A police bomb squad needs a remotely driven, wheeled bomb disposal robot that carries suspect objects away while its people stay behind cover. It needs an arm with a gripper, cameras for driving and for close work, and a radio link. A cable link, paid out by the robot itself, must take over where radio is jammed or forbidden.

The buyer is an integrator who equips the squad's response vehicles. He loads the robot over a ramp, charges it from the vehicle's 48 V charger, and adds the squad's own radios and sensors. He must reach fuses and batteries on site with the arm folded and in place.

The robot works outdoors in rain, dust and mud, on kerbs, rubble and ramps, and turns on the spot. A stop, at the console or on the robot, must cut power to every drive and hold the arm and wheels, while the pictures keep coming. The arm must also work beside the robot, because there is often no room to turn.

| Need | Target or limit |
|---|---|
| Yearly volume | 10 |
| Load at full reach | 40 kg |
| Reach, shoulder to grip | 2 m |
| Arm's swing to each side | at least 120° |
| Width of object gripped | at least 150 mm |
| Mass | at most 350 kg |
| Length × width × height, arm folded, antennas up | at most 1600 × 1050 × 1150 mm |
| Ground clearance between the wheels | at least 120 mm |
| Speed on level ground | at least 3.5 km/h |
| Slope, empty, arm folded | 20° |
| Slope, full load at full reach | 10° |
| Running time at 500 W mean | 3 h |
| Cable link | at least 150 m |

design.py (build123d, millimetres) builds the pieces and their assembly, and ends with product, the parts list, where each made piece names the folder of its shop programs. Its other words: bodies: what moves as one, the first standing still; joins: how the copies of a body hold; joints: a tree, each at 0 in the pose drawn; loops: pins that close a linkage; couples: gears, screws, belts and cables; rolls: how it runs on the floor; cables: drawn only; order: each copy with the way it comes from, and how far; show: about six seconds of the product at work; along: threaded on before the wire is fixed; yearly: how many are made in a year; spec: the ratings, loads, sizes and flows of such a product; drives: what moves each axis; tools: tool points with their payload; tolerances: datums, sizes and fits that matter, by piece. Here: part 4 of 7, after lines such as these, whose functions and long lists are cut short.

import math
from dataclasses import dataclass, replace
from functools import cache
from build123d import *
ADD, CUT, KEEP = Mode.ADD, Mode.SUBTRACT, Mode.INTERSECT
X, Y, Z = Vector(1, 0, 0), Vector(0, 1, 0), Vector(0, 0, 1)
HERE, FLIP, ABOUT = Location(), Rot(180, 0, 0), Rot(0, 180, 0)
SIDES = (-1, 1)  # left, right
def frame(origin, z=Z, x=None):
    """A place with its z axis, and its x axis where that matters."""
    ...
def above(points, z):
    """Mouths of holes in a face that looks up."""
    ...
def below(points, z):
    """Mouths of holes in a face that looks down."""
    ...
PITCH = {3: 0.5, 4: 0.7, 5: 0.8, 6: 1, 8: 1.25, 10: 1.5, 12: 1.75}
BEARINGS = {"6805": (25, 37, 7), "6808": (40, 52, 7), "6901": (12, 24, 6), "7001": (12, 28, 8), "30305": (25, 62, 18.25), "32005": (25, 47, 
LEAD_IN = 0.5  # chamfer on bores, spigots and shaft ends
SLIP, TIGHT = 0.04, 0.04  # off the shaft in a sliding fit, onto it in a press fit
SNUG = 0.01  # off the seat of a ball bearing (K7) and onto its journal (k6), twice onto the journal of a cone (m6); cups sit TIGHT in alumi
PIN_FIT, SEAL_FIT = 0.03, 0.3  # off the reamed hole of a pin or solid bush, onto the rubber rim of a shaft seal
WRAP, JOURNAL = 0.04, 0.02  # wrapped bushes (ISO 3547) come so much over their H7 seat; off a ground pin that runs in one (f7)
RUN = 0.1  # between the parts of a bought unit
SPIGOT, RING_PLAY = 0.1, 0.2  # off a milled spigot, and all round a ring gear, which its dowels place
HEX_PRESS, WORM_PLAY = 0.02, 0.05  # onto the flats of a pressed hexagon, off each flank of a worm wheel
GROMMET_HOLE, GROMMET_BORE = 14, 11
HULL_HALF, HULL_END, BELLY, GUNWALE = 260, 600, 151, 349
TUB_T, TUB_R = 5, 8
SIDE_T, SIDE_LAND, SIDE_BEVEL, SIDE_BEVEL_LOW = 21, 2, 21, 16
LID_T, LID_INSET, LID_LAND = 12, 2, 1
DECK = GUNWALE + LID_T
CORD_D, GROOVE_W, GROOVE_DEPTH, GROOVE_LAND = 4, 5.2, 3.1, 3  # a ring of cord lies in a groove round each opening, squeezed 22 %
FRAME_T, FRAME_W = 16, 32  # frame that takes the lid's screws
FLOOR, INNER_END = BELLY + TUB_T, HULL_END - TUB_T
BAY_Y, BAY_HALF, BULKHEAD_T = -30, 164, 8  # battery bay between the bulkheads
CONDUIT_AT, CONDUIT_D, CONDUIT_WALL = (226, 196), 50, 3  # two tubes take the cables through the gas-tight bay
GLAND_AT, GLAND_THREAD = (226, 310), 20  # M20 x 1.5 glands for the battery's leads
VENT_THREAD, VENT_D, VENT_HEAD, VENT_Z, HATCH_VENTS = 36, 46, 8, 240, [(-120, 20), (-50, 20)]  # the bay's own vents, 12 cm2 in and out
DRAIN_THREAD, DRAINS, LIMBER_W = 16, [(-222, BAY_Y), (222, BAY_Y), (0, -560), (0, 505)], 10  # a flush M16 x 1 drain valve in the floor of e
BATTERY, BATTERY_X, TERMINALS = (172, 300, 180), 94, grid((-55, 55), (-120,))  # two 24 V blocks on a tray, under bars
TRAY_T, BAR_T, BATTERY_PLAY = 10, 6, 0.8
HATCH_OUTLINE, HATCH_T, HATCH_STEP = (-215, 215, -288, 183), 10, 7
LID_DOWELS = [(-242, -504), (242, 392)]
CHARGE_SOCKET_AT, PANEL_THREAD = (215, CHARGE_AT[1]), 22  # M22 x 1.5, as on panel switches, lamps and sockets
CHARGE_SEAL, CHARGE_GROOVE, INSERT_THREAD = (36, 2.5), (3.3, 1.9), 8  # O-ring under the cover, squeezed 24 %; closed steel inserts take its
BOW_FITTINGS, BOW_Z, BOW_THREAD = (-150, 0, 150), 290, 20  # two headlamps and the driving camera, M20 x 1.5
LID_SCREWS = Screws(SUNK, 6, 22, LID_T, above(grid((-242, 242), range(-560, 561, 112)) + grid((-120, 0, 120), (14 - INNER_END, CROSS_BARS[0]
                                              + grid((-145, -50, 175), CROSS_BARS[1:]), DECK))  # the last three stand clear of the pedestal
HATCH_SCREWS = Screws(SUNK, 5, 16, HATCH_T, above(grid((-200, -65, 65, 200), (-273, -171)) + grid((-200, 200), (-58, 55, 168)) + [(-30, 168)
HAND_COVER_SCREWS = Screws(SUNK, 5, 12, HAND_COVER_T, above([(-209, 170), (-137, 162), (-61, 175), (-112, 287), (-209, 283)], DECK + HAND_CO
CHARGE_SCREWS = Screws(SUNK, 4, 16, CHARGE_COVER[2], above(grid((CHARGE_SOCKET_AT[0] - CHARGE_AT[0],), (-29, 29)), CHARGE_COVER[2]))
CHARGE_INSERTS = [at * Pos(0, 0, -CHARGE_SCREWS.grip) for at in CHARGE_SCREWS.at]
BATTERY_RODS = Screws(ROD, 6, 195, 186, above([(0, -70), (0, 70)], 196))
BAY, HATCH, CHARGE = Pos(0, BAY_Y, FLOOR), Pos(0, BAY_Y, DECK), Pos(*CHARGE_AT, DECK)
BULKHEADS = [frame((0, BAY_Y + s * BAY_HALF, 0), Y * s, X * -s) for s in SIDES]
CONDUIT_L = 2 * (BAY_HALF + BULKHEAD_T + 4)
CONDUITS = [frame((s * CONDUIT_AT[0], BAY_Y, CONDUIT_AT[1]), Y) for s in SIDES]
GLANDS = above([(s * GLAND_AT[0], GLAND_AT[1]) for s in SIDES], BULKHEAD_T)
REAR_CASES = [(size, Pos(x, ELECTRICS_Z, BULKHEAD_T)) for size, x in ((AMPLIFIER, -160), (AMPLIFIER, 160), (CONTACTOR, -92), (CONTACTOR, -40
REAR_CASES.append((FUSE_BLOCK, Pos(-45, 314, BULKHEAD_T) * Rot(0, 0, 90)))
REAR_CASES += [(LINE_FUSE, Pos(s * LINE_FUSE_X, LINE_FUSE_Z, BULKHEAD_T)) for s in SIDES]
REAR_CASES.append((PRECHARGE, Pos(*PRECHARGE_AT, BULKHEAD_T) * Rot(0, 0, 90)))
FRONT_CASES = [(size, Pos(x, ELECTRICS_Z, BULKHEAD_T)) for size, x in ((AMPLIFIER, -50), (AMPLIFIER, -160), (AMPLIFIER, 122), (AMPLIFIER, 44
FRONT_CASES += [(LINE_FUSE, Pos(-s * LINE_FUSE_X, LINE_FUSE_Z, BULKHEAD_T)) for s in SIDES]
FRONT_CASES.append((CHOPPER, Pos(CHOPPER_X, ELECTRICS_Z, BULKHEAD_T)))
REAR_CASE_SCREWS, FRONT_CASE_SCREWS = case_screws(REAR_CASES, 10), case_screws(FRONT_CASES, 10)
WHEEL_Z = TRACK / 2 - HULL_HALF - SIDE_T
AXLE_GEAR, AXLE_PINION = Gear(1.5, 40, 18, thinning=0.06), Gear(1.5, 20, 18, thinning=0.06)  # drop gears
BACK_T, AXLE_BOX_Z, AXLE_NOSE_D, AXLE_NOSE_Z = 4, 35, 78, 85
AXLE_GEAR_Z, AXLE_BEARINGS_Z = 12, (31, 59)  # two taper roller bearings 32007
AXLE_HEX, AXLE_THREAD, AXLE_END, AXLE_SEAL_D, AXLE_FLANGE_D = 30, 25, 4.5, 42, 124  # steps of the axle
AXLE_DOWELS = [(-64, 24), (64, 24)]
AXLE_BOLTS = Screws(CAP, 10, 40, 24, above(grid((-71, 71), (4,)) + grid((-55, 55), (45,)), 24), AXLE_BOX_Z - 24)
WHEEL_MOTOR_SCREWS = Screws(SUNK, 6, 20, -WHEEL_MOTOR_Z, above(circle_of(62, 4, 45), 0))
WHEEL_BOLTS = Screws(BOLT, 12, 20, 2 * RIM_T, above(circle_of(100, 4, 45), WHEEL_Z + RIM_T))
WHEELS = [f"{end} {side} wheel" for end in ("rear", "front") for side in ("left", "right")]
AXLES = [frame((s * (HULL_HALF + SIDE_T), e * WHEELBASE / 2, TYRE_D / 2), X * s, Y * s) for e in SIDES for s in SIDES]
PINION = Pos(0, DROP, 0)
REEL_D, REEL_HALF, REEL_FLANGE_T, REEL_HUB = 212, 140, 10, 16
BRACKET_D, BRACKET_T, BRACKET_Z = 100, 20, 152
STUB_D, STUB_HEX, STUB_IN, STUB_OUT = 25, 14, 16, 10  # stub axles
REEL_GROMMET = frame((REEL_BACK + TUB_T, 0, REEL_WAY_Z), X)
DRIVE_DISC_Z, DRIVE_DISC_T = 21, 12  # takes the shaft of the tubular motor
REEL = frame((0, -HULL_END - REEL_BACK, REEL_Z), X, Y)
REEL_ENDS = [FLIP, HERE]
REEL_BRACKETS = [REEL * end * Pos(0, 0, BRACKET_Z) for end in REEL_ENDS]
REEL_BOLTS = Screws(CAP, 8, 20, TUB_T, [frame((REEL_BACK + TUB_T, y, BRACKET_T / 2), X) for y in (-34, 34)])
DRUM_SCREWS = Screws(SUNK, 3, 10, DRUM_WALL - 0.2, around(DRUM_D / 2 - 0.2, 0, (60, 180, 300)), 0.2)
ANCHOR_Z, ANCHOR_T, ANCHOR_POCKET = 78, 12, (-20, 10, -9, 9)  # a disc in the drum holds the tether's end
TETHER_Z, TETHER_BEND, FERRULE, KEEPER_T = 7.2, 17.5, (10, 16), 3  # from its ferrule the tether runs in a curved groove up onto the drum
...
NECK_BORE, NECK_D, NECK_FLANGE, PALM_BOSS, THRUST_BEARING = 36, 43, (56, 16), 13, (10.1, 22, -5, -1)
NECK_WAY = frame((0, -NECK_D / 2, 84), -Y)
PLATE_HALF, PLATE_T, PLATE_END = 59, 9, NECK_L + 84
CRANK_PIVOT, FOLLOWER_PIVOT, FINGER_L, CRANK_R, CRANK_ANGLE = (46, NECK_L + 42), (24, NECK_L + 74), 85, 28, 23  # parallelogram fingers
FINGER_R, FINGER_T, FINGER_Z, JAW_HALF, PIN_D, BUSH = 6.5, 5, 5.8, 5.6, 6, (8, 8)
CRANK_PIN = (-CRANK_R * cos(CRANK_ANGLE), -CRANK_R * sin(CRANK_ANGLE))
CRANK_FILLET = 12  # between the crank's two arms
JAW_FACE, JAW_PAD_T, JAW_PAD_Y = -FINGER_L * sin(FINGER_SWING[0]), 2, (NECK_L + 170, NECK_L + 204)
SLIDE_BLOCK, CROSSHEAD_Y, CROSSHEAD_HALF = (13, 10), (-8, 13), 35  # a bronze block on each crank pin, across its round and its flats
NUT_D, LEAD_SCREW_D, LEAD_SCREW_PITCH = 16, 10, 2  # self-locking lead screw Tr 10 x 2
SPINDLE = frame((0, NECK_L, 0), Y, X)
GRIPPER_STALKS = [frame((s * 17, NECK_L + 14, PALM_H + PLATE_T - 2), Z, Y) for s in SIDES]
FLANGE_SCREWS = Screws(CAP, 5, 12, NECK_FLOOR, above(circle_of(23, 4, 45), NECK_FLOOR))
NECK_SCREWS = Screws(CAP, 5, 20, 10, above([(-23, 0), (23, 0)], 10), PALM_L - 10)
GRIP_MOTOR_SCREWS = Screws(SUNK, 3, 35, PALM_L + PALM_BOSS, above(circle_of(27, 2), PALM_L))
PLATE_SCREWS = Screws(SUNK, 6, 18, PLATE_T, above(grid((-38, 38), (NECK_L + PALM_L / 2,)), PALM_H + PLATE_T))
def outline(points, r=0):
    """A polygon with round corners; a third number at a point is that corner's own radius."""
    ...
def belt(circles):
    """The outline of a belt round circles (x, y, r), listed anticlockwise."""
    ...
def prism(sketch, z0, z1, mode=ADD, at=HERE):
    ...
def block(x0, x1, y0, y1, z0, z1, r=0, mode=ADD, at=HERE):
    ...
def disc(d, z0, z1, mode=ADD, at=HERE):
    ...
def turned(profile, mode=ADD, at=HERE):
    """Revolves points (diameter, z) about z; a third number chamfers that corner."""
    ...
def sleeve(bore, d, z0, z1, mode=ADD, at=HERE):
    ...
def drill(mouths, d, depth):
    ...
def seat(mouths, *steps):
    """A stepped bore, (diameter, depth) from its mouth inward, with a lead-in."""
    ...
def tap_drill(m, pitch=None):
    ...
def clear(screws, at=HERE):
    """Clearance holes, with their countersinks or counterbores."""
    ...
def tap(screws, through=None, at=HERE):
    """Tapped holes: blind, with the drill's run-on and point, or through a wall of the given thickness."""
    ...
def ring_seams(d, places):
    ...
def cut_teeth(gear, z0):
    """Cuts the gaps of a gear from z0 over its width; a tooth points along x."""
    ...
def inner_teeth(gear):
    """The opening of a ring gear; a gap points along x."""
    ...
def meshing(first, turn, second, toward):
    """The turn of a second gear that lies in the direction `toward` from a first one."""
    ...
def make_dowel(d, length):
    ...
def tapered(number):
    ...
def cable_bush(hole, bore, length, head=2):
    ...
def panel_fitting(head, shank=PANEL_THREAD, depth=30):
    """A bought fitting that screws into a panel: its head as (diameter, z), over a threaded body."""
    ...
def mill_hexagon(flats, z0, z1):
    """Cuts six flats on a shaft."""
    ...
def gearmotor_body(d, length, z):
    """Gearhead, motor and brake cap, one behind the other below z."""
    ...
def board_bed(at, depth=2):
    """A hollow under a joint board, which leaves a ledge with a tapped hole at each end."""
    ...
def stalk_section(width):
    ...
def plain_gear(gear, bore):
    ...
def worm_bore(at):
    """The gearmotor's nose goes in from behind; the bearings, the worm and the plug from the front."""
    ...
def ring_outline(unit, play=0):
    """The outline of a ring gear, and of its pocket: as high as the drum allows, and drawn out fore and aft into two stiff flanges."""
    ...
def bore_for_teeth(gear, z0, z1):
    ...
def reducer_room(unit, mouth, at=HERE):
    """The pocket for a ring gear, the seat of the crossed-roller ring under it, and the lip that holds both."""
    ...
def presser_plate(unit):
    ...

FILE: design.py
@cache
def make_wrist_presser_plate():
    return presser_plate(WRIST_REDUCER)


def elbow_input_blank(journal=INPUT_BUSH[0] - SLIP):
    stage, end, (boss, depth) = ELBOW_FIRST, -ELBOW_WHEEL_Z - SMALL_WORM.width / 2 - 1, TUBE_BOSS
    with BuildPart() as shaft:
        turned([(INPUT_BORE, end), (journal, end, LEAD_IN), (journal, stage.z), (stage.sun.tip, stage.z), (stage.sun.tip, stage.top), (boss + 1, stage.top), (boss + 1, stage.top - depth),
                (INPUT_BORE, stage.top - depth)])
    return shaft.part


@cache
def make_elbow_reducer_input():
    with BuildPart() as shaft:
        add(elbow_input_blank())
        mill_hexagon(INPUT_HEX + HEX_PRESS, -LINK_W, WRIST_WHEEL_Z - WRIST_FLOOR - GEAR_GAP - ELBOW_WHEEL_Z)
        cut_teeth(ELBOW_FIRST.sun, ELBOW_FIRST.z)
    return shaft.part


def wrist_input_blank(stock=0):
    stage, end, step = WRIST_STAGE, -END_BUSH_Z - END_BUSH[2], GEAR_GAP - END_BUSH_Z
    journal, tail = INPUT_BUSH[0] - SLIP + stock, END_BUSH[0] - SLIP + stock
    with BuildPart() as shaft:
        turned([(0, end), (tail, end, LEAD_IN), (tail, step), (journal, step, LEAD_IN), (journal, WRIST_NECK[1]), (stage.sun.tip, stage.z), (stage.sun.tip, stage.top), (0, stage.top)])
    return shaft.part


@cache
def make_wrist_reducer_input():
    with BuildPart() as shaft:
        add(wrist_input_blank())
        sleeve(WRIST_NECK[0], 20, WRIST_NECK[1], WRIST_STAGE.z, CUT)
        mill_hexagon(INPUT_HEX + HEX_PRESS, -WRIST_W, -WRIST_FLOOR - GEAR_GAP)
        cut_teeth(WRIST_STAGE.sun, WRIST_STAGE.z)
    return shaft.part


@cache
def make_elbow_sun():
    return plain_gear(ELBOW_LAST.sun, INPUT_BUSH[0] + SLIP)


def spider_blank():
    with BuildPart() as blank:
        disc(SPIDER_D, 0, SPIDER_T)
        bore_for_teeth(ELBOW_LAST.sun, 0, SPIDER_T)
        drill(above(ELBOW_FIRST.pins, SPIDER_T), ELBOW_FIRST.bush[0] - PIN_FIT, SPIDER_T)
    return blank.part


@cache
def make_elbow_spider():
    with BuildPart() as spider:
        add(spider_blank())
        prism(inner_teeth(ELBOW_LAST.sun), 0, SPIDER_T, CUT)
    return spider.part


@cache
def make_elbow_planet():
    return plain_gear(ELBOW_LAST.planet, ELBOW_LAST.bush[1])


@cache
def make_first_planet():
    return plain_gear(ELBOW_FIRST.planet, ELBOW_FIRST.bush[1])


@cache
def make_wrist_planet():
    return plain_gear(WRIST_STAGE.planet, WRIST_STAGE.bush[1])


def wrapped_bush(bore, d, z0, z1):
    """Its outside as bought, its bore as fitted."""
    return plain_ring(bore + JOURNAL, d + WRAP, z0, z1)


@cache
def make_bush(size):
    bore, d, length = size
    return wrapped_bush(bore, d, 0, length)


def planet_pin(stage):
    """A seat that is pressed into the carrier, and a journal for the planet's bush."""
    d = stage.bush[0]
    with BuildPart() as pin:
        add(make_dowel(d, stage.pin_l))
        sleeve(d - JOURNAL, d + 1, stage.pin_seat, stage.pin_l, CUT)
    return pin.part


@cache
def make_elbow_planet_pin():
    return planet_pin(ELBOW_LAST)


@cache
def make_first_planet_pin():
    return planet_pin(ELBOW_FIRST)


@cache
def make_wrist_planet_pin():
    return planet_pin(WRIST_STAGE)


@cache
def make_gear_cover():
    """Closes the gearing under the ring gear's screws, and carries the wire tube."""
    under, top, (boss, depth) = ELBOW_REDUCER.end, ELBOW_Z[1], TUBE_BOSS
    with BuildPart() as cover:
        prism(ring_outline(ELBOW_REDUCER, SPIGOT), under, top)
        disc(boss, under - depth, under)
        block(-7, WELL[1], -5, 5, WIRE_TUBE[3], top, 4.5, CUT)  # cable way
        disc(WIRE_TUBE[1] + RUN, 0, top, CUT)
        clear(ELBOW_REDUCER.ring_screws)
    return cover.part


@cache
def make_wire_tube():
    bore, d, low, high = WIRE_TUBE
    with BuildPart() as tube:
        turned([(bore, low, 0.3), (d, low), (d, high), (bore, high, 0.3)])
    return tube.part


@cache
def make_elbow_slip_ring():
    d, length = CAPSULE
    with BuildPart() as stator:
        disc(d - RUN, CAPSULE_END - length, CAPSULE_END)
        disc(COUPLING[0] + RUN, CAPSULE_END - length, CAPSULE_END - length + 8, CUT)
    return stator.part


@cache
def make_elbow_slip_rotor():
    (d, end), (bore, tube, low, _) = COUPLING, WIRE_TUBE
    with BuildPart() as rotor:
        disc(d, end - LINK_W, CAPSULE_END - CAPSULE[1] + 8)
        seat(Pos(0, 0, end - LINK_W) * FLIP, (tube - TIGHT, 1 - low - end), (bore, 3 - low - end))
    return rotor.part


def plain_ring(bore, d, z0, z1):
    with BuildPart() as ring:
        sleeve(bore, d, z0, z1)
    return ring.part


@cache
def make_elbow_code_ring():
    return plain_ring(CODE_RING[0] + SLIP, CODE_RING[1], *READ_HEAD_Z)


@cache
def make_elbow_encoder():
    with BuildPart() as head:
        prism(belt([(0, 0, 13), (-37, 7, 4), (-37, -2, 4)]), *READ_HEAD_Z)
        disc(CODE_RING[1] + 1, *READ_HEAD_Z, CUT)
        clear(READ_HEAD_SCREWS)
    return head.part

# ---- Forearm


@cache
def make_elbow_housing():
    (inner, outer), fin = ELBOW_Z, (RAIL * Pos(FIN_END, 0, -8)).position
    with BuildPart() as housing:
        prism(belt(ELBOW_OUTLINE), inner, outer)
        prism(belt([*ELBOW_OUTLINE, (fin.X, fin.Y, 8)]), TUBE_Z - 12, TUBE_Z + 12)  # the fin that carries the camera rail
        reducer_room(ELBOW_REDUCER, outer)
        block(*WELL, ELBOW_BOARD.position.Z, outer, 7.5, CUT)
        block(0, WELL[0] + 10, -6, 6, outer - 9, outer, mode=CUT)  # cable way
        board_bed(ELBOW_BOARD, 4)
        seat(TUBE * Pos(0, 0, SOCKET[1]), (TUBE_D + 0.2, SOCKET[1] - SOCKET[0]), (TUBE_BORE, SOCKET[1] - WELL[1]))
        clear(SOCKET_SCREWS)
        tap(ELBOW_LID_SCREWS)
        tap(RAIL_SCREWS, at=RAIL)
        prism(belt(CAMERA_GROOVE), -CAMERA_GROOVE_DEPTH, 1, CUT, RAIL)
        disc(CAMERA_WAY_D, -64, 6, CUT, CAMERA_WAY)
    return housing.part


@cache
def make_elbow_lid():
    with BuildPart() as lid:
        prism(belt(ELBOW_OUTLINE), 0, ELBOW_LID_T)
        clear(ELBOW_LID_SCREWS, Pos(0, 0, -ELBOW_Z[1]))
    return lid.part


@cache
def make_forearm_tube():
    with BuildPart() as tube:
        sleeve(TUBE_BORE, TUBE_D, SOCKET[0], TUBE_END)
        ring_seams(TUBE_D, TUBE_SEAMS)
        tap(SOCKET_SCREWS, 8, TUBE.inverse())
        clear(SPIGOT_SCREWS, Pos(0, 0, FOREARM_L))
        drill(TUBE_GROMMET, GROMMET_HOLE, 10)
    return tube.part


@cache
def make_camera_rail():
    with BuildPart() as rail:
        block(*RAIL_X, -RAIL_HALF, RAIL_HALF, 0, RAIL_T, 3)
        clear(RAIL_SCREWS)
        clear(BARREL_SCREWS)
        prism(belt([(10, 0, 3), (21, 0, 3)]), 0, RAIL_T, CUT)
    return rail.part


# ---- Wrist


@cache
def make_wrist_housing():
    wheel, shoulder = Pos(0, 0, WRIST_WHEEL_Z), TUBE_END - FOREARM_L
    with BuildPart() as housing:
        prism(belt(WRIST_OUTLINE), 0, WRIST_W)
        turned([(0, MOTOR_FACE), (TUBE_BORE - 0.2, MOTOR_FACE, 1), (TUBE_BORE - 0.2, shoulder + 1), (0, shoulder + 1)], at=wheel * WORM_AT)
        disc(WHEEL_ROOM, WRIST_FLOOR, WRIST_W, CUT)
        seat(FLIP, (INPUT_BUSH[1], WRIST_FLOOR))
        seat(below(WRIST_STAGE.pins, 0), (WRIST_STAGE.bush[0], WRIST_FLOOR))
        clear(WRIST_REDUCER.core_screws, FLIP)
        worm_bore(wheel)
        clear(WRIST_NOSE_SCREW, wheel * WORM_AT)
        tap(SPIGOT_SCREWS, 8, wheel * WORM_AT)
        tap(WRIST_COVER_SCREWS)
    return housing.part


@cache
def make_wrist_cover():
    with BuildPart() as cover:
        prism(belt(WRIST_OUTLINE), 0, WRIST_COVER_T)
        disc(WHEEL_ROOM - SPIGOT, END_BUSH_Z - WRIST_W, 0)
        seat(Pos(0, 0, END_BUSH_Z - WRIST_W) * FLIP, (END_BUSH[1], END_BUSH[2] + 1))
        clear(WRIST_COVER_SCREWS, Pos(0, 0, -WRIST_W))
    return cover.part


@cache
def make_wrist_body():
    (outer, inner), (back, front), right, face = WRIST_DRUM_Z, ROLL_BLOCK, ROLL_Z + ROLL_HALF, ROLL_NOSE_Z[0]
    with BuildPart() as body:
        prism(belt([*WRIST_DRUM, (back, 5.1 - ROLL_HALF, 5), (back, ROLL_HALF - 5.1, 5)]), outer, inner)
        block(back, front, -ROLL_HALF, ROLL_HALF, outer, right)
        chamfer(body.edges().filter_by(Axis.X).group_by(Axis.Z)[-1], ROLL_CORNER)
        reducer_room(WRIST_REDUCER, -outer, FLIP)
        seat(ROLL_AT * Pos(0, 0, face), (ROLL_BORE, face - ROLL_REDUCER_Z[0]), *[(d, face - ends[0]) for d, ends in ROLL_SEATS])
        block(back + 5, 104, -24, -9, -33, 0, 5.5, CUT, frame((0, -ROLL_HALF, 0), -Y, X))  # way for the leads
        drill([ROLL_AT * at * Pos(0, 0, 3) for at in ROLL_SET_SCREWS.at], ROLL_SET_SCREWS.m, 10)
        drill(HOME_WAY, 5, 42)  # the home switch's lead, set in sealant
        clear(ROLL_CASE_SCREWS)
        tap(WRIST_LID_SCREWS)
        tap(ROLL_NOSE_SCREWS, at=ROLL_AT)
        tap(BOX_FOOT_SCREWS, at=BOX)
    return body.part


@cache
def make_wrist_lid():
    face = WRIST_DRUM_Z[0]
    with BuildPart() as lid:
        prism(belt([*WRIST_DRUM, (45, -24, 6), (45, 24, 6)]), face - WRIST_LID_T, face)
        clear(WRIST_LID_SCREWS)
    return lid.part


@cache
def make_roll_nose():
    face, flange, front = ROLL_NOSE_Z
    with BuildPart() as nose:
        block(-ROLL_HALF, ROLL_HALF, -ROLL_HALF, ROLL_HALF, face, flange, ROLL_CORNER + 1)
        disc(2 * ROLL_HALF - 0.4, flange, front)
        disc(ROLL_BORE - SPIGOT, face - 2.5, face)
        seat(Pos(0, 0, front), (BEARINGS["6808"][1] + SNUG, front - NECK_BEARING_Z + 0.5), (42, 2 * front))
        clear(ROLL_NOSE_SCREWS)
        drill(HOME_SWITCH, 5, 9)
    return nose.part


@cache
def make_home_switch():
    return panel_fitting([(8, 0), (8, 4, 1)], 5, 6.5)


@cache
def make_home_magnet():
    return plain_ring(0, 3, -1, 0)


@cache
def make_roll_reducer_case():
    back, front = ROLL_REDUCER_Z
    with BuildPart() as case:
        turned([(18 + RUN, back), (ROLL_BORE - SLIP, back, LEAD_IN), (ROLL_BORE - SLIP, front), (32 + RUN, front), (32 + RUN, -4), (35 + RUN, -5.5), (32 + RUN, -7),
                (32 + RUN, -16 - RUN), (18 + RUN, -16 - RUN)])
        disc(24 + RUN, -26 - RUN, -20 + RUN, CUT)
        tap(ROLL_CASE_SCREWS, 7.5, ROLL_AT.inverse())
    return case.part


@cache
def make_roll_reducer_output():
    with BuildPart() as output:
        turned([(6, -16), (32, -16), (32, -7), (35, -5.5), (32, -4), (32, 0), (12 - SLIP, 0), (12 - SLIP, 3, LEAD_IN), (6, 3)])
        tap(FLANGE_SCREWS)
    return output.part


@cache
def make_roll_reducer_input():
    with BuildPart() as eccentric:
        sleeve(ROLL_SHAFT_D, 18, ROLL_REDUCER_Z[0], -16 - RUN)
        sleeve(ROLL_SHAFT_D, 24, -26, -20)
    return eccentric.part


@cache
def make_roll_shaft():
    d, shoulder = ROLL_SHAFT_D, ROLL_REDUCER_Z[0]
    with BuildPart() as shaft:
        turned([(7, BRAKE_Z[0]), (d - SLIP, BRAKE_Z[0], LEAD_IN), (d - SLIP, STATOR_Z[1]), (15, STATOR_Z[1]), (15, shoulder), (d - SLIP, shoulder), (d - SLIP, -18, LEAD_IN), (7, -18)])
    return shaft.part


@cache
def make_roll_stator():
    return plain_ring(28, STATOR_D - SLIP, *STATOR_Z)


@cache
def make_roll_rotor():
    return plain_ring(ROLL_SHAFT_D, 27.4, *STATOR_Z)


@cache
def make_roll_brake():
    return plain_ring(22, BRAKE_D - SLIP, *BRAKE_Z)


@cache
def make_roll_brake_hub():
    return plain_ring(ROLL_SHAFT_D, 21.6, *BRAKE_Z)


@cache
def make_roll_slip_ring():
    return plain_ring(20 + RUN, SLIP_RING_D - SLIP, *SLIP_RING_Z)


@cache
def make_roll_slip_rotor():
    with BuildPart() as rotor:
        sleeve(4.5, 20, SLIP_RING_Z[0] + 1, SLIP_RING_Z[1])
        sleeve(4.5, 6.02, SLIP_RING_Z[1], -6)
    return rotor.part


def box_half(height, board):
    x, y = BOX_HALF
    block(-x, x, -y, y, *sorted((0, height)), 3)
    block(7 - x, x - 7, 2 - y, y - 2, *sorted((0, board.position.Z)), 5.5, CUT)
    board_bed(board)


@cache
def make_sensor_box():
    with BuildPart() as box:
        box_half(BOX_UP, BOX_BOARDS[0])
        block(-BOX_HALF[0], BOX_HALF[0], BOX_HALF[1] - BOX_STEP[0], BOX_HALF[1], BOX_UP - BOX_STEP[1], BOX_UP, mode=CUT)
        drill(Pos(*BOX_WAY, BOX_UP), BOX_WAY_D, BOX_UP)
        drill(BOX_INLET, INLET_D, 9)
        clear(BOX_FOOT_SCREWS)
        tap(BOX_SCREWS)
    return box.part


@cache
def make_sensor_box_lid():
    with BuildPart() as box:
        box_half(-BOX_DOWN, BOX_BOARDS[1])
        block(9 - BOX_HALF[0], BOX_HALF[0] - 9, BOX_STEP[0] - BOX_HALF[1], BOX_HALF[1] - BOX_STEP[0], -BOX_DOWN - BOX_STEP[1], -BOX_DOWN, 2)
        drill(BOX_EYE, STUD_THREAD, 8.5)
        turned([(0, 0), (tap_drill(STUD_THREAD, 1), 0), (tap_drill(STUD_THREAD, 1), -10.2), (0, -12)], CUT, BOX_EYE)
        clear(BOX_SCREWS)
    return box.part


@cache
def make_inlet_grommet():
    return cable_bush(INLET_D, 4.1, 8, head=5)


@cache
def make_box_grommet():
    return cable_bush(BOX_WAY_D, 7.6, 9)


@cache
def make_neck_grommet():
    return cable_bush(NECK_WAY_D, 3.8, 2, head=1.5)


@cache
def make_cap_grommet():
    return cable_bush(CAP_WAY_D, 10.4, 17, CAP_SLEEVE)


@cache
def make_gripper_camera():
    return panel_fitting([(13, 0), (13, 14, 1), (8, 14), (6, 12)], STUD_THREAD, 7)


# ---- Gripper


def neck_blank():
    (flange, t), (journal, _, width) = NECK_FLANGE, BEARINGS["6808"]
    with BuildPart() as neck:
        turned([(12, 0), (journal - 0.4, 0, LEAD_IN), (journal - 0.4, NECK_BEARING_Z - 2), (journal + SNUG, NECK_BEARING_Z), (journal + SNUG, NECK_BEARING_Z + width),
                (NECK_D, NECK_BEARING_Z + width), (NECK_D, NECK_L - t), (flange, NECK_L - t, 1), (flange, NECK_L, LEAD_IN), (NECK_BORE, NECK_L, LEAD_IN), (NECK_BORE, NECK_L - t),
                (NECK_BORE - 0.5, NECK_L - t - 0.5), (NECK_BORE - 0.5, NECK_FLOOR), (12, NECK_FLOOR)])
    return neck.part


@cache
def make_gripper_neck():
    with BuildPart() as neck:
        add(neck_blank())
        drill(NECK_WAY, NECK_WAY_D, 6)  # the lamps' leads
        disc(3.1, -1, 1, CUT, HOME_MAGNET)
        clear(FLANGE_SCREWS)
        tap(NECK_SCREWS, at=Pos(0, 0, NECK_L))
    return neck.part


@cache
def make_palm():
    with BuildPart() as palm:
        block(-PALM_HALF, PALM_HALF, -PALM_H, PALM_H, 0, PALM_L)
        disc(NECK_BORE - SLIP, -PALM_BOSS, 0)
        seat(Pos(0, 0, -PALM_BOSS) * FLIP, (THRUST_BEARING[1] + RUN, PALM_BOSS + THRUST_BEARING[3]), (LEAD_SCREW_D + 0.5, PALM_BOSS + PALM_L))
        clear(NECK_SCREWS)
        clear(GRIP_MOTOR_SCREWS)
        tap(PLATE_SCREWS, 2 * PALM_H, SPINDLE.inverse())
    return palm.part


@cache
def make_palm_plate():
    half = [(PLATE_HALF, NECK_L, 4), (PLATE_HALF, NECK_L + 52, 10), (32, PLATE_END, 10)]
    with BuildPart() as plate:
        prism(outline(half + [(-x, y, r) for x, y, r in reversed(half)]), PALM_H, PALM_H + PLATE_T)
        seat(below([(s * x, y) for s in SIDES for x, y in (CRANK_PIVOT, FOLLOWER_PIVOT)], PALM_H), (BUSH[0] - PIN_FIT, PLATE_T))
        clear(PLATE_SCREWS)
        for stalk in GRIPPER_STALKS:
            prism(stalk_section(STALK_SEAT), 0, PLATE_T, CUT, stalk)
            tap(GRIPPER_LAMP.screws, PLATE_T, stalk)
    return plate.part


def finger_bar():
    prism(belt([(0, 0, FINGER_R), (0, FINGER_L, FINGER_R)]), 0, FINGER_T)


@cache
def make_finger_link():
    with BuildPart() as link:
        finger_bar()
        drill(above([(0, 0), (0, FINGER_L)], FINGER_T), PIN_D - PIN_FIT, FINGER_T)
    return link.part


@cache
def make_finger_crank():
    with BuildPart() as crank:
        prism(belt([(0, 0, FINGER_R + 2), (0, FINGER_L, FINGER_R)]), 0, FINGER_T)
        prism(belt([(0, 0, FINGER_R + 2), (*CRANK_PIN, FINGER_R - 0.5)]), 0, FINGER_T)
        fillet(crank.edges().filter_by(Axis.Z).sort_by_distance((-FINGER_R, FINGER_R, 0))[0], CRANK_FILLET)
        drill(above([(0, 0), (0, FINGER_L), CRANK_PIN], FINGER_T), PIN_D - PIN_FIT, FINGER_T)
    return crank.part


@cache
def make_jaw():
    pins = [(x, y + FINGER_L) for x, y in (CRANK_PIVOT, FOLLOWER_PIVOT)]
    face, (heel, tip) = JAW_FACE + JAW_PAD_T, JAW_PAD_Y
    with BuildPart() as jaw:
        prism(belt([(*pins[0], 8), (face + 6, tip - 10, 5), (*pins[1], 6.5)]), -JAW_HALF, JAW_HALF)
        prism(outline([(face, heel), (face + 12, heel), (face + 12, tip, 4), (face, tip)]), -PALM_H, PALM_H)
        seat(above(pins, JAW_HALF), (BUSH[0] - PIN_FIT, 2 * JAW_HALF))
    return jaw.part


@cache
def make_jaw_pad():
    with BuildPart() as pad:
        block(*JAW_PAD_Y, -PALM_H, PALM_H, 0, JAW_PAD_T, 2)
    return pad.part


@cache
def make_finger_bush():
    return plain_ring(PIN_D + 0.06, BUSH[0], -BUSH[1] / 2, BUSH[1] / 2)


@cache
def make_crosshead():
    (d, flats), (back, front) = SLIDE_BLOCK, CROSSHEAD_Y
    near, half = CRANK_PIVOT[0] - CRANK_R - d / 2 - 1, (flats + RUN) / 2
    with BuildPart() as crosshead:
        block(-CROSSHEAD_HALF, CROSSHEAD_HALF, back, front, -JAW_HALF, JAW_HALF, 6)
        block(-near, near, back, front, 0.1 - PALM_H, PALM_H - 0.1)
        for side in (HERE, ABOUT):
            block(near, CROSSHEAD_HALF - 4, -half, half, -JAW_HALF, JAW_HALF, 3.3, CUT, side)
        drill(frame((0, front, 0), Y), NUT_D, front - back)
    return crosshead.part


@cache
def make_slide_block():
    d, flats = SLIDE_BLOCK
    with BuildPart() as slider:
        disc(d, -JAW_HALF, JAW_HALF)
        block(-d, d, -flats / 2, flats / 2, -JAW_HALF, JAW_HALF, mode=KEEP)
        seat(Pos(0, 0, JAW_HALF), (PIN_D + PIN_FIT, 2 * JAW_HALF))
    return slider.part


@cache
def make_grip_motor():
    with BuildPart() as motor:
        gearmotor_body(32, 86, -PALM_BOSS)
        disc(THRUST_BEARING[1], -PALM_BOSS, 3 - PALM_BOSS)
        disc(LEAD_SCREW_D + RUN, -PALM_BOSS - 10, 0, CUT)
        tap(GRIP_MOTOR_SCREWS)
    return motor.part


@cache
def make_lead_screw():
    with BuildPart() as screw:
        disc(LEAD_SCREW_D, -PALM_BOSS - 10, 72)
        disc(20, THRUST_BEARING[2] - 4, THRUST_BEARING[2])
    return screw.part


@cache
def make_thrust_bearing():
    return plain_ring(*THRUST_BEARING)


@cache
def make_lead_nut():
    with BuildPart() as nut:
        sleeve(LEAD_SCREW_D + RUN, NUT_D, -8, 10)
        sleeve(LEAD_SCREW_D + RUN, 20, -10, -8)
    return nut.part


# ---- Pieces, their copies and the bodies that they move with
GREY, LIGHT, DARK, BLACK = "#858785 paint", "#939593 paint", "#3a3c39 paint", "#1d1e1c paint"
AL, AL_HARD, AL_SHEET = "aluminium 6061-T6", "aluminium 7075-T6", "aluminium 5052-H32"
SHAFT_STEEL, GEAR_STEEL, STAINLESS = "alloy steel 42CrMo4", "case-hardening steel 16MnCr5", "stainless steel 420"
PIECES, PLACES, BODIES, JOINS = {}, {}, {"chassis": []}, []


def enter(name, entry, body, places):
    PIECES[name] = entry
    for k, place in enumerate(places):
        PLACES.setdefault(name, []).append(place)
        BODIES.setdefault(body if isinstance(body, str) else body[k * len(body) // len(places)], []).append(f"{name}-{len(PLACES[name])}")


def made(name, material, finish, body, *places, **more):
    enter(name, {"folder": name.lower().replace(" ", "_"), "material": material, "finish": finish, **more}, body, places)


def bought(name, what, finish, grams, body, *places, **more):
    enter(name, {"bought": what, "finish": finish, "grams": grams, **more}, body, places)


def fasten(name, screws, body, *frames):
    enter(name, {"bought": f"{screws.kind} M{screws.m}x{screws.length}"}, body, [f * at for f in frames or [HERE] for at in screws.at])


def dowels(name, d, length, body, *places):
    enter(name, {"bought": f"ISO2338 {d}x{length}"}, body, places)


def hard_pins(name, d, length, body, *places):
    bought(name, f"hardened dowel pin ISO 8734, {d} x {length}, 60 HRC", "steel", round(d * d * length / 162, 1), body, *places)


def bush(name, size, body, *places):
    bore, d, length = size
    bought(name, f"steel-backed PTFE plain bush ISO 3547, {bore} x {d} x {length}", "steel", round(d * length / 45, 1), body, *places)


def bearing(name, number, shaft, housing, *places):
    """Both rings of a bearing; shaft and housing are the bodies that carry them."""
    bore, d, width = BEARINGS[number]
    entry = {"bought": f"BEARING {number}"}
    if kind := "taper roller" if tapered(number) else {"7001": "angular-contact ball", "6808": "sealed ball"}.get(number):
        entry = {"bought": f"{kind} bearing {number}, {bore} x {d} x {width}", "material": "bearing steel 100Cr6", "finish": "steel"}
    enter(f"{name} inner", entry, shaft, places)
    enter(f"{name} outer", entry, housing, places)


def point(place, x=0, y=0, z=0):
    return [round(v, 4) for v in (place * Pos(x, y, z)).position]


def way(place, x=0, y=0, z=1):
    return [round(v, 6) for v in (place * Pos(x, y, z)).position - place.position]


def female(screws, at=HERE):
    """The tapped holes that a bought unit has for these screws."""
    end = screws.length + math.ceil(1.5 * PITCH[screws.m])
    return [{"male": False, "d": screws.m, "pitch": PITCH[screws.m], "from": point(at * p, z=-screws.grip), "to": point(at * p, z=-end)} for p in screws.at]


def thread(d, pitch, z0, z1, male=True, at=HERE):
    return [{"male": male, "d": d, "pitch": pitch, "from": point(at, z=z0), "to": point(at, z=z1)}]


def copies(*names, share=(0, 1)):
    """The copies of pieces, or the k-th of n equal shares of them; a name with a number or an @ stands for itself."""
    found, (k, n) = [], share
    for name in names:
        count = len(PLACES.get(name, ()))
        found += [f"{name}-{i + 1}" for i in range(k * count // n, (k + 1) * count // n)] if count else [name]
    return found


def join(first, second, how):
    """Joins each copy of one piece to the copy of another that it belongs to."""
    a, b = copies(first), copies(second)
    count = max(len(a), len(b))
    JOINS.extend([a[k * len(a) // count], b[k * len(b) // count], how] for k in range(count))


def put(names, side=None, travel=60, share=(0, 1), **more):
    """A step of assembly: what is put, and the side that it comes from."""
    step = {"put": copies(*names.split(", "), share=share), **more}
    return step if side is None else {**step, "from": list(side), "travel": travel}


def drive_in(name, share=(0, 1), travel=None):
    """Steps that bring screws, or other pieces, in along their own axes."""
    steps = {}
    for copy in copies(name, share=share):
        piece, _, number = copy.rpartition("-")
        steps.setdefault(tuple(round(v, 5) + 0 for v in way(PLACES[piece][int(number) - 1])), []).append(copy)
    travel = travel or float(PIECES[piece]["bought"].rpartition("x")[2]) + 15
    return [{"put": some, "from": list(side), "travel": travel} for side, some in steps.items()]


def rings(name, number=None):
    return ", ".join(f"{name} {ring}" + (f"-{number}" if number else "") for ring in ("inner", "outer"))


def group(name, *steps):
    return {"group": name, "steps": list(steps)}


def grommet(body, place, holder, name="Grommet", hole=GROMMET_HOLE, kind="membrane"):
    """Enters a grommet in its hole, and gives the step that puts it in."""
    bought(name, f"{kind} grommet for a {hole:g} mm hole", "black rubber", round(hole**2 / 170, 1), body, place, material="rubber EPDM")
    copy = copies(name)[-1]
    join(copy, holder, "press")
    return put(copy, way(place), 15)


# ---- Hull
made("Tub", AL_SHEET, GREY, "chassis", HERE)
made("Left hull side", AL, DARK, "chassis", frame((-HULL_HALF, 0, 0), -X, -Y))
made("Right hull side", AL, DARK, "chassis", frame((HULL_HALF, 0, 0), X, Y))
made("Rear bulkhead", AL_SHEET, GREY, "chassis", BULKHEADS[0])
made("Front bulkhead", AL_SHEET, GREY, "chassis", BULKHEADS[1])
made("Battery tray", AL_SHEET, GREY, "chassis", BAY)
made("Top frame", AL, GREY, "chassis", Pos(0, 0, GUNWALE - FRAME_T))
made("Conduit", AL, GREY, "chassis", *CONDUITS)
made("Hull lid", AL, DARK, "chassis", Pos(0, 0, GUNWALE))
made("Hand hole cover", AL_SHEET, DARK, "chassis", Pos(0, 0, DECK))
made("Battery hatch", AL, GREY, "chassis", HATCH)
made("Charge cover", AL, GREY, "chassis", CHARGE)
for which, z in (("Stern", GUNWALE), ("Bay", GUNWALE), ("Lid", GUNWALE), ("Hatch", DECK), ("Service", DECK), ("Hand hole", DECK)):
    enter(f"{which} gasket", {"bought": f"sealing cord {CORD_D} mm, 50 Shore A, spliced to a ring", "material": "rubber EPDM", "finish": "black rubber"}, "chassis", [Pos(0, 0, z)])
bought("Bay vent", "vent plug M36 x 1.5 with splash labyrinth, 6 cm2 free", "black plastic", 14, "chassis", *[frame((s * (HULL_HALF + SIDE_T - VENT_HEAD), BAY_Y, VENT_Z), X * s) for s in SIDES],
       threads=thread(VENT_THREAD, 1.5, 0, -10))
bought("Hatch vent", "mushroom vent M36 x 1.5 with standpipe and rain cowl, 6 cm2 free", "black plastic", 22, "chassis", *[HATCH * at for at in above(HATCH_VENTS, HATCH_T)],
       threads=thread(VENT_THREAD, 1.5, 0, -HATCH_T))
bought("Drain valve", "flush one-way drain plug M16 x 1", "stainless steel", 5, "chassis", *above(DRAINS, FLOOR), threads=thread(DRAIN_THREAD, 1, 0, -TUB_T))
bought("Battery gland", "cable gland M20 x 1.5", "black plastic", 10, "chassis", *[BULKHEADS[0] * at for at in GLANDS], threads=thread(GLAND_THREAD, 1.5, 0, -BULKHEAD_T))
dowels("Lid dowel", 8, 20, "chassis", *above(LID_DOWELS, GUNWALE - 10))
BARS = [BAY * Pos(0, rod.position.Y, BATTERY[2]) for rod in BATTERY_RODS.at]
made("Battery bar", AL_SHEET, "aluminium", "chassis", *BARS)
enter("Battery nut", {"bought": "ISO7040 M6"}, "chassis", [bar * Pos(0, 0, BAR_T) for bar in BARS])
bought("Battery", "sealed AGM lead battery 24 V 45 Ah, 300 x 172 x 180, with strap handle", "dark grey plastic", 26500, "chassis", *[BAY * Pos(s * BATTERY_X, 0) for s in SIDES],
       threads=[hole for at in above(TERMINALS, BATTERY[2]) for hole in thread(6, 1, 8, 0, False, at)])
REAR_UNITS, FRONT_UNITS = [BULKHEADS[0] * at for _, at in REAR_CASES], [BULKHEADS[1] * at for _, at in FRONT_CASES]
bought("Servo amplifier", "servo amplifier 48 V 25 A, 50 A peak, with encoder inputs, brake output and two STO inputs", "black aluminium", 420, "chassis", *REAR_UNITS[:2], *FRONT_UNITS[:4])
bought("Contactor", "DC contactor 48 V 150 A, coil 12 V 4 W, with mirror contact and auxiliary make contact", "black plastic", 300, "chassis", *REAR_UNITS[2:4])
bought("Main fuse", "battery terminal fuse 100 A 58 V with M6 screw and cap", "red plastic", 60, "chassis", PLACES["Battery"][1] * Pos(*TERMINALS[1], BATTERY[2] + 8), threads=thread(6, 1, 0, -7))
for k, terminal, turn in ((0, 0, 180), (0, 1, 0), (1, 0, 180)):  # the fourth pole lies under the main fuse's cap
    bought("Terminal cap", "insulating cap for a 16 mm battery pole", "black rubber", 2, "chassis", PLACES["Battery"][k] * Pos(*TERMINALS[terminal], BATTERY[2]) * Rot(0, 0, turn), material="rubber EPDM")
    join(copies("Terminal cap")[-1], f"Battery-{k + 1}", "press")
bought("Junction post", "covered junction post 150 A, three studs", "black plastic", 90, "chassis", REAR_UNITS[4])

bought("Elbow socket", "surface socket 60 V 16 A with two power and six signal contacts", "black plastic", 25, "chassis", FRONT_UNITS[5])
bought("Converter fuse", "blade fuse 15 A 58 V in its holder", "black plastic", 25, "chassis", REAR_UNITS[7])
bought("Charge fuse", "blade fuse 20 A 58 V in its holder", "black plastic", 25, "chassis", REAR_UNITS[8])
bought("Charge diode", "ideal-diode module 80 V 30 A", "black aluminium", 30, "chassis", FRONT_UNITS[6])
bought("Precharge unit", "precharge module 48 V: relay, 4.7 ohm resistor, and a 12 V coil output that closes at 90 % of the bus", "black aluminium", 110, "chassis", REAR_UNITS[9])
bought("Brake chopper", "shunt regulator 58 V with its resistor, 26 A for 5 s", "black aluminium", 300, "chassis", FRONT_UNITS[7])
bought("Converter", "twin DC converter, 48 V to 12 V 150 W and 48 V to 36 V 300 W", "aluminium", 380, "chassis", REAR_UNITS[5])
bought("Fuse block", "two-pole distribution block 58 V 150 A with six branch fuses", "black plastic", 160, "chassis", REAR_UNITS[6], FRONT_UNITS[4])
BOW = [frame((x, HULL_END, BOW_Z), Y) for x in BOW_FITTINGS]
PANEL, BOW_MOUNT = (thread(d, 1.5, 0, -26) for d in (PANEL_THREAD, BOW_THREAD))
bought("Headlamp", "LED work light 12 V 5 W, M20 panel mount", "black aluminium", 70, "chassis", BOW[0], BOW[2], threads=BOW_MOUNT)
bought("Driving camera", "sealed camera 12 V 2 W, M20 panel mount", "black aluminium", 60, "chassis", BOW[1], threads=BOW_MOUNT)
enter("Panel nut", {"bought": f"ISO4035 M{BOW_THREAD}x1.5"}, "chassis", [at * Pos(0, 0, -TUB_T) * FLIP for at in BOW])
bought("Charge socket", "charging socket 60 V 20 A, keyed, potted, IP68 when open, M22 panel mount", "black plastic", 30, "chassis", Pos(*CHARGE_SOCKET_AT, DECK), threads=PANEL)
enter("Charge seal", {"bought": "ORING {}x{}".format(*CHARGE_SEAL), "material": "rubber EPDM"}, "chassis", [Pos(*CHARGE_SOCKET_AT, DECK + CHARGE_GROOVE[1] - CHARGE_SEAL[1] / 2)])
bought("Charge insert", "closed-end threaded bush, stainless, M4 in M8", "stainless steel", 4, "chassis", *[CHARGE * at for at in CHARGE_INSERTS],
       threads=thread(INSERT_THREAD, PITCH[INSERT_THREAD], 0, -LID_T) + thread(4, PITCH[4], 0, -9, False))
fasten("Lid screw", LID_SCREWS, "chassis")
fasten("Hatch screw", HATCH_SCREWS, "chassis", HATCH)
fasten("Hand hole screw", HAND_COVER_SCREWS, "chassis")
fasten("Charge cover screw", CHARGE_SCREWS, "chassis", CHARGE)
bought("Battery rod", "stud M6 x 195, stainless A2, threaded at both ends", "stainless steel", 42, "chassis", *[BAY * at for at in BATTERY_RODS.at],
       threads=thread(6, 1, 0, -18) + thread(6, 1, 12 - BATTERY_RODS.length, -BATTERY_RODS.length))
fasten("Rear case screw", REAR_CASE_SCREWS, "chassis", BULKHEADS[0])
fasten("Front case screw", FRONT_CASE_SCREWS, "chassis", BULKHEADS[1])
for plate in ("Left hull side", "Right hull side", "Rear bulkhead", "Front bulkhead"):  # TIG fillet welds
    join(plate, "Tub", "weld")
    join("Top frame", plate, "weld")
join("Battery tray", "Tub", "weld")
join("Top frame", "Tub", "weld")
join("Conduit", "Rear bulkhead", "weld")
join("Conduit", "Front bulkhead", "weld")
join("Lid dowel", "Top frame", "press")

# ---- Wheels and drop axles
PINIONS = [f"{wheel} pinion" for wheel in WHEELS]
PINION_TURN = PINION * Rot(0, 0, meshing(AXLE_GEAR, 0, AXLE_PINION, 90))


def on_axles(*places):
    return [axle * place for axle in AXLES for place in places]


made("Axle back plate", AL, BLACK, "chassis", *AXLES)
made("Axle housing", AL, BLACK, "chassis", *AXLES)
made("Axle", SHAFT_STEEL, "zinc steel", WHEELS, *AXLES)
made("Axle gear", GEAR_STEEL, "steel", WHEELS, *on_axles(Pos(0, 0, AXLE_GEAR_Z)))
made("Axle pinion", GEAR_STEEL, "steel", PINIONS, *on_axles(PINION_TURN))
made("Rim half", "steel DC01", BLACK, WHEELS, *on_axles(Pos(0, 0, WHEEL_Z) * FLIP, Pos(0, 0, WHEEL_Z)))
bought("Tyre", "foam-filled chevron tyre 14 x 7 - 6", "black rubber", 10500, WHEELS, *[frame(point(axle, z=WHEEL_Z), X, Y) for axle in AXLES], material="rubber NR")
bought("Axle locknut", "locknut KM5, M25 x 1.5, self-locking", "steel", 28, WHEELS, *on_axles(Pos(0, 0, AXLE_GEAR_Z - 7)), threads=thread(AXLE_THREAD, 1.5, 0, 7, False))
bought("Axle seal", "double-lip shaft seal 42 x 62 x 7", "black rubber", 14, "chassis", *on_axles(Pos(0, 0, AXLE_NOSE_Z - 7)), material="rubber NBR")
bearing("Axle bearing", "32007", WHEELS, "chassis", *on_axles(Pos(0, 0, AXLE_BEARINGS_Z[0] + BEARINGS["32007"][2]) * FLIP, Pos(0, 0, AXLE_BEARINGS_Z[1])))
bought("Pinion bearing", "drawn-cup needle bearing HK 2010, 20 x 26 x 10", "steel", 12, "chassis", *on_axles(PINION))
bought("Pinion end bearing", "closed-end drawn-cup needle bearing BK 1412, 14 x 20 x 12", "steel", 12, "chassis", *on_axles(PINION))
WHEEL_MOTOR = "brushless planetary geared motor 48 V 500 W, 3000 rpm, 25:1, hollow output, with encoder and spring brake"
bought("Wheel motor", WHEEL_MOTOR, "black aluminium", 5900, "chassis", *on_axles(PINION), threads=female(WHEEL_MOTOR_SCREWS))
bought("Wheel motor shaft", WHEEL_MOTOR, "steel", 130, PINIONS, *on_axles(PINION_TURN))
fasten("Wheel motor screw", WHEEL_MOTOR_SCREWS, "chassis", *on_axles(PINION))
fasten("Axle bolt", AXLE_BOLTS, "chassis", *AXLES)
fasten("Wheel bolt", WHEEL_BOLTS, WHEELS, *AXLES)
dowels("Axle dowel", 8, 30, "chassis", *on_axles(*above(AXLE_DOWELS, -14)))
join("Axle bearing outer", "Axle housing", "press")
join("Axle bearing inner", "Axle", "press")
join("Axle seal", "Axle housing", "press")
join("Pinion bearing", "Axle back plate", "press")
join("Pinion end bearing", "Axle housing", "press")
for k, copy in enumerate(copies("Axle dowel")):
    join(copy, ("Left hull side", "Right hull side")[k // 2 % 2], "press")


def wheel_steps(k):
    out, inward, own, n = way(AXLES[k]), way(AXLES[k], z=-1), (k, len(AXLES)), k + 1
    return [
        put(f"Wheel motor-{n}, Wheel motor shaft-{n}", path=[way(AXLES[k], z=-56), [0, 0, 90], way(AXLES[k], z=-35), [0, 0, 120]]),
        *drive_in("Wheel motor screw", own),
        put("Axle dowel", out, 30, own),
        group(f"back plate {n}", put(f"Axle back plate-{n}"), put(f"Pinion bearing-{n}", out, 20)),
        put(f"@back plate {n}", out),
        put(f"Axle pinion-{n}", out),
        group(
            f"axle {n}",
            put(f"Axle housing-{n}"),
            put(f"Pinion end bearing-{n}", inward),
            put(rings("Axle bearing", 2 * n), out),
            put(f"Axle seal-{n}", out),
            put(f"Axle-{n}", out, 100),  # the outer cone stands on a tube that reaches through the empty inner seat
            put(rings("Axle bearing", 2 * n - 1), inward),
            put(f"Axle gear-{n}", inward),
            put(f"Axle locknut-{n}", inward),
        ),
        put(f"@axle {n}", out),
        *drive_in("Axle bolt", own),
        group(f"wheel {n}", put(f"Rim half-{2 * n - 1}"), put(f"Tyre-{n}", out, 170), put(f"Rim half-{2 * n}", out, 100)),
        put(f"@wheel {n}", out, 120),
        *drive_in("Wheel bolt", own),
    ]


# ---- Tether reel
made("Reel bracket", AL, DARK, "chassis", *REEL_BRACKETS)
made("Reel stub", "stainless steel 303", "stainless steel", "chassis", *REEL_BRACKETS)
made("Reel drum", AL, DARK, "reel", REEL)
made("Reel flange", AL, DARK, "reel", *[REEL * end * Pos(0, 0, REEL_HALF) for end in REEL_ENDS])
made("Drive disc", AL, "aluminium", "reel", REEL * Pos(0, 0, DRIVE_DISC_Z))
made("Tether anchor", AL, "aluminium", "reel", REEL * ANCHOR)
made("Tether keeper", "stainless steel 304", "stainless steel", "reel", REEL * ANCHOR)
bought("Tether ferrule", "end ferrule 10 x 16, potted onto the tether's aramid, 2.5 kN", "stainless steel", 7, "reel", REEL * ANCHOR * frame((ANCHOR_POCKET[1], 0, TETHER_Z), X))
fasten("Keeper screw", KEEPER_SCREWS, "reel", REEL * ANCHOR)
bearing("Reel bearing", "6805", "chassis", "reel", *[REEL * end * Pos(0, 0, REEL_HALF + REEL_FLANGE_T - BEARINGS["6805"][2]) for end in REEL_ENDS])
bought("Tether", "aramid-reinforced tether cable 5 mm, 170 m", "#40423e plastic", 4300, "reel", REEL)
REEL_MOTOR, REEL_SLIP_RING = "tubular brushless geared motor 48 V 200 W, 5 N m, 300 rpm, with encoder and hexagon tail", "capsule slip ring, 6 ways 2 A, with hexagon tail"
bought("Reel motor", REEL_MOTOR, "steel", 1300, "chassis", REEL)
bought("Reel motor shaft", REEL_MOTOR, "steel", 35, "reel", REEL)
bought("Reel slip ring", REEL_SLIP_RING, "black plastic", 25, "chassis", REEL * Pos(0, 0, BRACKET_Z - STUB_IN))
bought("Reel slip rotor", REEL_SLIP_RING, "aluminium", 30, "reel", REEL * Pos(0, 0, BRACKET_Z - STUB_IN))
fasten("Drum screw", DRUM_SCREWS, "reel", *[REEL * row for row in DRUM_ROWS])
fasten("Reel bolt", REEL_BOLTS, "chassis", *REEL_BRACKETS)
join("Reel stub", "Reel bracket", "press")
join("Reel bearing inner", "Reel stub", "press")
join("Reel bearing outer", "Reel flange", "press")
join("Reel slip rotor", "Reel flange-2", "glue")
join("Drive disc", "Reel motor shaft", "press")


def reel_end(k, out):
    """Steps on the bench: the stub is pressed into its bracket, and then into the bearing, whose inner ring stands on a tube in the flange's bore."""
    return [
        put(f"Reel flange-{k}"),
        put(rings("Reel bearing", k), out),
        group(f"reel bracket {k}", put(f"Reel bracket-{k}"), put(f"Reel stub-{k}", -out)),
        put(f"@reel bracket {k}", out),
    ]


HULL_STEPS = [
    put("Tub"),
    put("Left hull side", -X),
    put("Right hull side", X),
    put("Battery tray", Z, 220),
    put("Rear bulkhead, Front bulkhead", Z, 220),
    put("Conduit", Y, CONDUIT_L + 10),
    put("Top frame", Z),
    put("Lid dowel", Z, 30),
    *[grommet("chassis", conduit * end * Pos(0, 0, CONDUIT_L / 2), f"Conduit-{k}", "Conduit grommet", CONDUIT_D - 2 * CONDUIT_WALL, "open") for k, conduit in enumerate(CONDUITS, 1) for end in (HERE, FLIP)],
    *[put(f"Battery gland-{k}", path=[[0, -40, 0], [-30 * side, 0, 0], [0, 0, 100]]) for k, side in enumerate(SIDES, 1)],
    *drive_in("Bay vent", travel=30),
    put("Drain valve", -Z, 20),
    group(
        "reel",
        put("Reel drum"),
        group("reel drive", put("Reel motor, Reel motor shaft"), put("Drive disc", X)),
        put("@reel drive", -X, 200),
        group("tether end", put("Tether anchor"), put("Tether ferrule", X, 20), put("Tether keeper", X, 20), *drive_in("Keeper screw")),  # the tether is led in through the drum's slot first
        put("@tether end", X, 80),
        group("left flange", *reel_end(1, -X)),
        group("right flange", *reel_end(2, X), put("Reel slip ring, Reel slip rotor", -X)),
        put("@left flange", -X),
        put("@right flange", X),
        *drive_in("Drum screw"),
        put("Tether", in_place="wound"),
    ),
    *[grommet("chassis", bracket * REEL_GROMMET, "Tub", "Reel grommet", kind="cable") for bracket in REEL_BRACKETS],
    put("@reel", -Y),
    put("Reel bolt", path=[[0, 60, 0], [0, 0, 200]]),
    put("Headlamp, Driving camera", Y),
    put("Panel nut", path=[[0, -60, 0], [0, 0, 150]]),
    put("Servo amplifier-1, Servo amplifier-2, Contactor, Junction post, Converter fuse, Charge fuse, Converter, Fuse block-1, Precharge unit", path=[[0, -30, 0], [0, 0, 200]]),
    put("Rear case screw", path=[[0, -70, 0], [0, 0, 200]]),
    put("Servo amplifier-3, Servo amplifier-4, Servo amplifier-5, Servo amplifier-6, Fuse block-2, Elbow socket, Charge diode, Brake chopper", path=[[0, 30, 0], [0, 0, 200]]),
    put("Front case screw", path=[[0, 70, 0], [0, 0, 200]]),
    *[step for k in range(len(AXLES)) for step in wheel_steps(k)],
    put("Battery rod", Z, 220),
    put("Stern gasket, Bay gasket, Lid gasket", Z),
]
CLOSING_STEPS = [  # the leads between deck and hull are plugged through the service opening and the hand hole first
    put("Battery", path=[[0, 0, 208], [-480, 0, 0]]),
    put("Battery bar", Z),
    put("Battery nut", Z),
    put("Main fuse, Terminal cap", Z, 30),
    put("Hatch gasket, Service gasket, Hand hole gasket", Z, 20),
    put("Battery hatch, Hand hole cover", Z, 20),
    *drive_in("Hatch screw"),
    *drive_in("Hand hole screw"),
    *drive_in("Hatch vent", travel=30),
    put("Charge socket, Charge insert", Z),
    group("charge cover", put("Charge cover"), put("Charge seal", -Z, 10)),
    put("@charge cover", Z),
    *drive_in("Charge cover screw"),
]

# ---- Deck housing
REAR_END, FRONT_END = (HOUSING * end for end in DECK_ENDS)
ROOF = HOUSING * Pos(0, 0, DECK_TOP)
made("Deck shell", AL_SHEET, GREY, "chassis", HOUSING)
made("Rear frame", AL, GREY, "chassis", REAR_END)
made("Front frame", AL, GREY, "chassis", FRONT_END)
made("Panel gasket", "foam", "black rubber", "chassis", REAR_END * Pos(0, 0, END_RECESS))
for which in PANELS:
    made(f"{which.title()} panel", AL, GREY, "chassis", REAR_END * Pos(0, 0, PANEL_Z))
for hand, hood in zip(("Left", "Right"), HOODS):
    made(f"{hand} deck lid", AL, GREY, "chassis", ROOF)
    made(f"{hand} vent hood", AL, GREY, "chassis", HOUSING * hood)
made("Right switch boss", AL, GREY, "chassis", HOUSING * BOSSES[1])
made("Fuse cover", AL_SHEET, GREY, "chassis", ROOF)
enter("Fuse gasket", PIECES["Hatch gasket"], "chassis", [ROOF])
made("Handle", AL, DARK, "chassis", *[HOUSING * at for at in HANDLES])
made("Coaming", AL_SHEET, "aluminium", "chassis", *[HOUSING * Pos(s * DECK_SLOT_X, 0) for s in SIDES])
bought("Vent membrane", "self-adhesive ePTFE vent membrane 60 x 17, IP67", "white plastic", 0.3, "chassis", *[HOUSING * hood * Pos(0, VENT_RISE) for hood in HOODS])
made("Electronics tray", AL_SHEET, "aluminium", "chassis", HOUSING * TRAY)
POWER = HOUSING * TRAY * POWER_BOARD_AT
made("Power board", "FR4", "green", "chassis", POWER * Pos(0, 0, STANDOFF_H))
enter("Standoff", {"bought": f"STANDOFF M3x{STANDOFF_H}"}, "chassis", [POWER * at for at in above(POWER_BOARD_HOLES, 0)])
bought("Tray mount", "anti-vibration mount 15 x 10, M4 stud and bush", "black", 9, "chassis", *[HOUSING * at for at in above(MOUNTS, 0)],
       threads=thread(4, 0.7, 0, -10) + thread(4, 0.7, MOUNT_H, MOUNT_H - 7, False))
TRAY_UNITS = [HOUSING * TRAY * at for _, at in TRAY_CASES]
bought("Computer", "fanless computer 12 V 20 W with video encoder, inclinometer, satellite receiver, RS-485 and two watchdog contacts", "black aluminium", 700, "chassis", TRAY_UNITS[0])
bought("Radio", "radio modem 12 V 6 W", "aluminium", 110, "chassis", *TRAY_UNITS[1:3])
bought("Gas sensor", "gas sensor module 12 V 1 W", "black plastic", 50, "chassis", TRAY_UNITS[3])
SMALL_DRIVE = "miniature servo amplifier 48 V 15 A, 30 A peak, with encoder inputs, brake output and two STO inputs"
bought("Reel amplifier", SMALL_DRIVE, "aluminium", 60, "chassis", FRONT_END * REEL_AMPLIFIER_AT)
fasten("Reel amplifier screw", REEL_AMPLIFIER_SCREWS, "chassis", FRONT_END)
bought("Isolator", "rotary battery isolator switch 48 V 125 A, body 58 mm, two M8 studs", "#858785 plastic", 190, "chassis", HOUSING * BOSSES[0], threads=female(BOSS_SCREWS))
bought("Stop button", "latching emergency stop switch, two break contacts 3 A, M22", "#858785 plastic", 45, "chassis", HOUSING * BOSSES[1] * Pos(0, 0, BOSS_DEPTH[1]), threads=PANEL)
bought("Key switch", "two-pole rotary enabling switch 3 A, M16", "#858785 plastic", 50, "chassis", HOUSING * KEY_SWITCH, threads=thread(KEY_THREAD, 1, 0, -16))
STUD = thread(STUD_THREAD, 1, 0, -12)
bought("Long antenna", "whip antenna 400 MHz, M10 stud", "#777977 plastic", 90, "chassis", ROOF * Pos(-AERIAL_X, AERIAL_Y), threads=STUD)
bought("Short antenna", "whip antenna 1.3 GHz, M10 stud", "#777977 plastic", 45, "chassis", ROOF * Pos(AERIAL_X, AERIAL_Y), threads=STUD)
